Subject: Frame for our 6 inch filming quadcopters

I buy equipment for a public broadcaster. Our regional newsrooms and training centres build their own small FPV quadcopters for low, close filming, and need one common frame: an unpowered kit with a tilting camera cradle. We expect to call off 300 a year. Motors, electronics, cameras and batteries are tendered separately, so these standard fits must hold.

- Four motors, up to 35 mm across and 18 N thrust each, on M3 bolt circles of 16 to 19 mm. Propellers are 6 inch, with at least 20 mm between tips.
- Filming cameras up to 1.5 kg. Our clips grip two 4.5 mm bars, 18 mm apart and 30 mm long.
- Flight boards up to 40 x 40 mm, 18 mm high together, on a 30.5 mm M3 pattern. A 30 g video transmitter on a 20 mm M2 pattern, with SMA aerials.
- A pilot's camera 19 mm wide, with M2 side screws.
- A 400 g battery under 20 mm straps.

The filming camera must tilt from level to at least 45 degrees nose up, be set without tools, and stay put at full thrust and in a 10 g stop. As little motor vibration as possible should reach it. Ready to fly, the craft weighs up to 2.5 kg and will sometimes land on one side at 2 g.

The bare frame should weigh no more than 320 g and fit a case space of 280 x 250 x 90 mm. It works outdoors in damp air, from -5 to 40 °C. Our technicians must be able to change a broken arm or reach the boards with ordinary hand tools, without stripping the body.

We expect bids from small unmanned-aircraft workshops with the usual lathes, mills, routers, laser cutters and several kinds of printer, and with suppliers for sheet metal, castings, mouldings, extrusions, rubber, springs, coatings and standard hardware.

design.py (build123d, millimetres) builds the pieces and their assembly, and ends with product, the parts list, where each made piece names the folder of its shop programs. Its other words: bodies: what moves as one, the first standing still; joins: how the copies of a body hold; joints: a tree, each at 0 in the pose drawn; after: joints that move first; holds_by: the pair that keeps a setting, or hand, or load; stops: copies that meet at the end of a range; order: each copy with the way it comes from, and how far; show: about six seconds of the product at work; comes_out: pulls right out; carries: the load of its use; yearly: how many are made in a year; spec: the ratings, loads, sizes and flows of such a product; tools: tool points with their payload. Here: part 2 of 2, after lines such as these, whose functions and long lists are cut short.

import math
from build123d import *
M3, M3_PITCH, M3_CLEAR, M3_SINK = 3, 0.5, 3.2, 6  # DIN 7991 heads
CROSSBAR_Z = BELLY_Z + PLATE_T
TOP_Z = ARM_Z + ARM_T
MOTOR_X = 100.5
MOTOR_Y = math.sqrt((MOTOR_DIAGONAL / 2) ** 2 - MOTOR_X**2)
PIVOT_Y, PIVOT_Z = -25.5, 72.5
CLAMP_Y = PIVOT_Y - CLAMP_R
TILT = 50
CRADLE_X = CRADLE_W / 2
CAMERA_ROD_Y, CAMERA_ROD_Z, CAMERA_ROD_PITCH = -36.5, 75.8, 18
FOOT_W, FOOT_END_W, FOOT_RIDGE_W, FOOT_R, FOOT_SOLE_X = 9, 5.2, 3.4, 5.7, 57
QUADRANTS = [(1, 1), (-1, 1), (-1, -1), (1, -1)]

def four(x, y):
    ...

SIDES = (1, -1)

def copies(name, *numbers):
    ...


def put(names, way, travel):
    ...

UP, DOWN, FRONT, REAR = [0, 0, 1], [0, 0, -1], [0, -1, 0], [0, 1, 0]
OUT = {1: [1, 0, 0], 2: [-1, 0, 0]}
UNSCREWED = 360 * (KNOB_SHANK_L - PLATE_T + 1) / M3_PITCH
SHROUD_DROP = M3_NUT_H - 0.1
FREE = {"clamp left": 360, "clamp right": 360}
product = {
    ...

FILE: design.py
    "joins": [  # inserts are melted in, and screws and nuts in metal get a plastic-safe threadlocker, but for the thumb screws
        *[[nut, "Main plate-1", "press"] for nut in copies("Press nut", *range(1, 9)) + copies("Stack press nut", 1, 2, 3, 4)],
        *[[nut, "Crossbar-1", "press"] for nut in copies("Press nut", 9, 10)],
        *[[f"Slider bushing-{n}", f"Nose plate-{(n + 1) // 2}", "press"] for n in (1, 2, 3, 4)],  # each flange is also captive behind a cradle plate
        *[["Clamp rod-1", bushing, "press"] for bushing in copies("Slider bushing", 2, 4)],
        *[[f"Camera shim-{n}", f"Nose plate-{n}", "glue"] for n in (1, 2)],
        *[[insert, "Joining bracket-1", "press"] for insert in copies("Insert", 1, 3, 4)],
        *[[insert, "Joining bracket-2", "press"] for insert in copies("Insert", 2, 5, 6)],
        *[[f"Foot-{n}", "Crossbar-1", "press"] for n in (1, 2)],  # lightly stretched on, and kept by its beads
        *[[f"Rail grip-{n}", f"Battery rail-{n}", "glue"] for n in (1, 2)],  # the grips are self-adhesive
        ["Deck grip-1", "Top plate-1", "glue"],
    ],
    "joints": [
        {"name": "clamp left", "type": "screw", "on": "frame", "moves": "left thumb screw", "at": [CRADLE_X, CLAMP_Y, PIVOT_Z], "axis": OUT[1], "pitch": M3_PITCH, "range": [0, UNSCREWED], "comes_out": True},
        {"name": "clamp right", "type": "screw", "on": "frame", "moves": "right thumb screw", "at": [-CRADLE_X, CLAMP_Y, PIVOT_Z], "axis": OUT[2], "pitch": M3_PITCH, "range": [0, UNSCREWED], "comes_out": True},
        {"name": "tilt", "type": "hinge", "on": "frame", "moves": "cradle", "at": [0, PIVOT_Y, PIVOT_Z], "axis": [-1, 0, 0], "range": [0, TILT],
         "after": FREE, "holds_by": ["Thumb screw-1", "Cradle plate-1"]},  # both thumb screws clamp and stop it, each its own plate against a washer on the clamp rod and its bushing
    ],
    "stops": [{"joint": "tilt", "at": at, "between": ["Cradle plate-1", "Thumb screw-1"]} for at in (0, TILT)],
    "order": [
        {"put": ["Main plate-1"]},
        put(copies("Press nut", *range(1, 9)), DOWN, 10),
        put(copies("Stack press nut", 1, 2, 3, 4), DOWN, 10),
        put(copies("Stack screw", 1, 2, 3, 4), UP, 30),
        *[step for n in (1, 2) for step in (
            {"group": f"bracket {n}", "steps": [{"put": [f"Joining bracket-{n}"]}, put([f"Insert-{n}"], UP, 10),
                                               put([f"Insert-{2 * n + 1}"], OUT[1], 10), put([f"Insert-{2 * n + 2}"], OUT[2], 10)]},
            put([f"@bracket {n}"], DOWN, 30),
            put([f"Bracket screw-{n}"], UP, 15))],
        *[{"group": f"nose {n}", "steps": [{"put": [f"Nose plate-{n}"]}, put(copies("Slider bushing", 2 * n - 1, 2 * n), OUT[n], 10),
                                          put([f"Camera shim-{n}"], OUT[3 - n], 10)]} for n in (1, 2)],
        # The nose is pressed together on the bench, between pads on the bushings' flanges, so that the plates bear none of the force
        {"group": "nose", "steps": [{"put": ["@nose 1"]}, put(["Cradle rod-1", "Clamp rod-1"], OUT[2], 10), put(["@nose 2"], OUT[2], 10)]},
        put(["@nose"], FRONT, 50),
        *[put([f"Bracket screw-{4 + n}"], OUT[n], 15) for n in (1, 2)],
        put(["Belly plate-1"], REAR, 70),
        *[step for n in (1, 2) for step in (put([f"Tail plate-{n}"], REAR, 50), put([f"Bracket screw-{2 + n}"], OUT[n], 15))],
        put(copies("Standoff", 2, 3, 4, 5), DOWN, 15),
        put(copies("Standoff", 1, 6, 7, 8), UP, 25),
        *[step for n in (1, 2) for step in (
            put(copies("Body screw", *range(3 * n - 2, 3 * n + 1)), OUT[n], 15),
            put([f"Link-{n}"], OUT[n], 25),
            put(copies("Link screw", 2 * n - 1, 2 * n), OUT[n], 25),
            put([f"Battery rail-{n}"], OUT[n], 40),
            put(copies("Rail screw", *range(3 * n - 2, 3 * n + 1)), OUT[n], 15))],
        *[put([f"Clamp washer-{n}"], OUT[n], 10) for n in (1, 2)],
        put(["Cradle plate-1"], OUT[1], 40),
        put(["Cradle screw-1"], OUT[1], 15),
        put(["Thumb screw-1"], OUT[1], 15),
        put(copies("Cradle rod", 2, 3), UP, 15),
        put(copies("Cradle screw", 2, 3), OUT[1], 15),
        put(["Cradle plate-2"], OUT[2], 40),
        put(copies("Cradle screw", 4, 5, 6), OUT[2], 15),
        put(["Thumb screw-2"], OUT[2], 15),
        *[put([f"Arm-{n}"], UP, 30) for n in (1, 2, 3, 4)],
        put(["Top plate-1"], UP, 20),
        put(copies("Arm screw", *range(1, 7)), UP, 20),
        put(copies("Long arm screw", 1, 2), UP, 30),
        put(copies("Antenna mount", 1, 2), DOWN, 15),
        put(copies("Mount washer", 1, 2), DOWN, 10),
        put(copies("Mount nut", 1, 2), DOWN, 10),
        put(["Deck grip-1", "Rail grip-1", "Rail grip-2"], UP, 15),
        {"group": "crossbar", "steps": [{"put": ["Crossbar-1"]}, put(copies("Press nut", 9, 10), UP, 10)]},
        put(["@crossbar"], OUT[1], 125),
        *[put([f"Foot-{n}"], OUT[n], 20) for n in (1, 2)],
        # Boards, adapter and nuts go into the finished body from the side, and come out the same way
        *[{"put": [f"Adapter nut-{n}"], "path": [[0, 0, -8], [55 * sx, 0, 0]]} for n, (sx, _) in enumerate(QUADRANTS, 1)],
        {"put": ["Transmitter adapter-1"], "path": [[0, 0, -6], [90, 0, 0]]},
        *[{"put": [f"Adapter nut-{n}"], "path": [[0, 0, -5], [55 * sx, 0, 0]]} for n, (sx, _) in enumerate(QUADRANTS, 5)],
        # A shroud comes off its pegs, drops beside its nut, and leaves forward under the motor wires, which lie flat on the main plate
        *[{"put": [f"Shroud-{n}"], "path": [[11.5 * sx, 0, 0], [0, 0, -SHROUD_DROP], [3 * sx, -10, 0], [0, -125, 0]]} for n, sx in zip((1, 2), SIDES)],
        put(copies("Crossbar screw", 1, 2), DOWN, 20),
    ],
    "show": [
        {"move": FREE, "seconds": 1},
        {"move": {"tilt": TILT}, "seconds": 1.5},
        {"move": {"tilt": 20}, "seconds": 1},
        {"move": {"clamp left": 0, "clamp right": 0}, "seconds": 1},
        {"move": FREE, "seconds": 0.7},
        {"move": {"tilt": 0}, "seconds": 0.8},
        {"move": {"clamp left": 0, "clamp right": 0}, "seconds": 0.7},
    ],
    "tools": [{"on": "Cradle rod-2", "at": [0, CAMERA_ROD_Y - CAMERA_ROD_PITCH / 2, CAMERA_ROD_Z], "payload_kg": 1.5}],
    "carries": [{"on": copies("Cradle rod", 2, 3), "newtons": 15}, {"on": copies("Battery rail", 1, 2), "newtons": 4}],
    "spec": {
        "grams": 291,
        "mates": [["Main plate-1", "holes 30.5"], ["Transmitter adapter-1", "holes 20"]],
        "loads": [
            *[{"on": f"Arm-{n}", "newtons": 18, "way": UP, "at": [x, y, TOP_Z]} for n, (x, y) in enumerate(four(MOTOR_X, MOTOR_Y), 1)],  # full thrust
            *[{"on": rod, "newtons": 22, "way": DOWN} for rod in copies("Cradle rod", 2, 3)],  # the heaviest camera at full thrust, 2.9 g
            {"joint": "tilt", "newton_metres": 0.9},  # the same
            *[{"on": rod, "newtons": 74, "way": FRONT} for rod in copies("Cradle rod", 2, 3)],  # the same camera in a 10 g stop
            {"on": "Crossbar-1", "newtons": 50, "way": UP, "at": [FOOT_SOLE_X, 0, CROSSBAR_Z]},  # 2.5 kg all up, set down at 2 g on one foot
        ],
    },
}
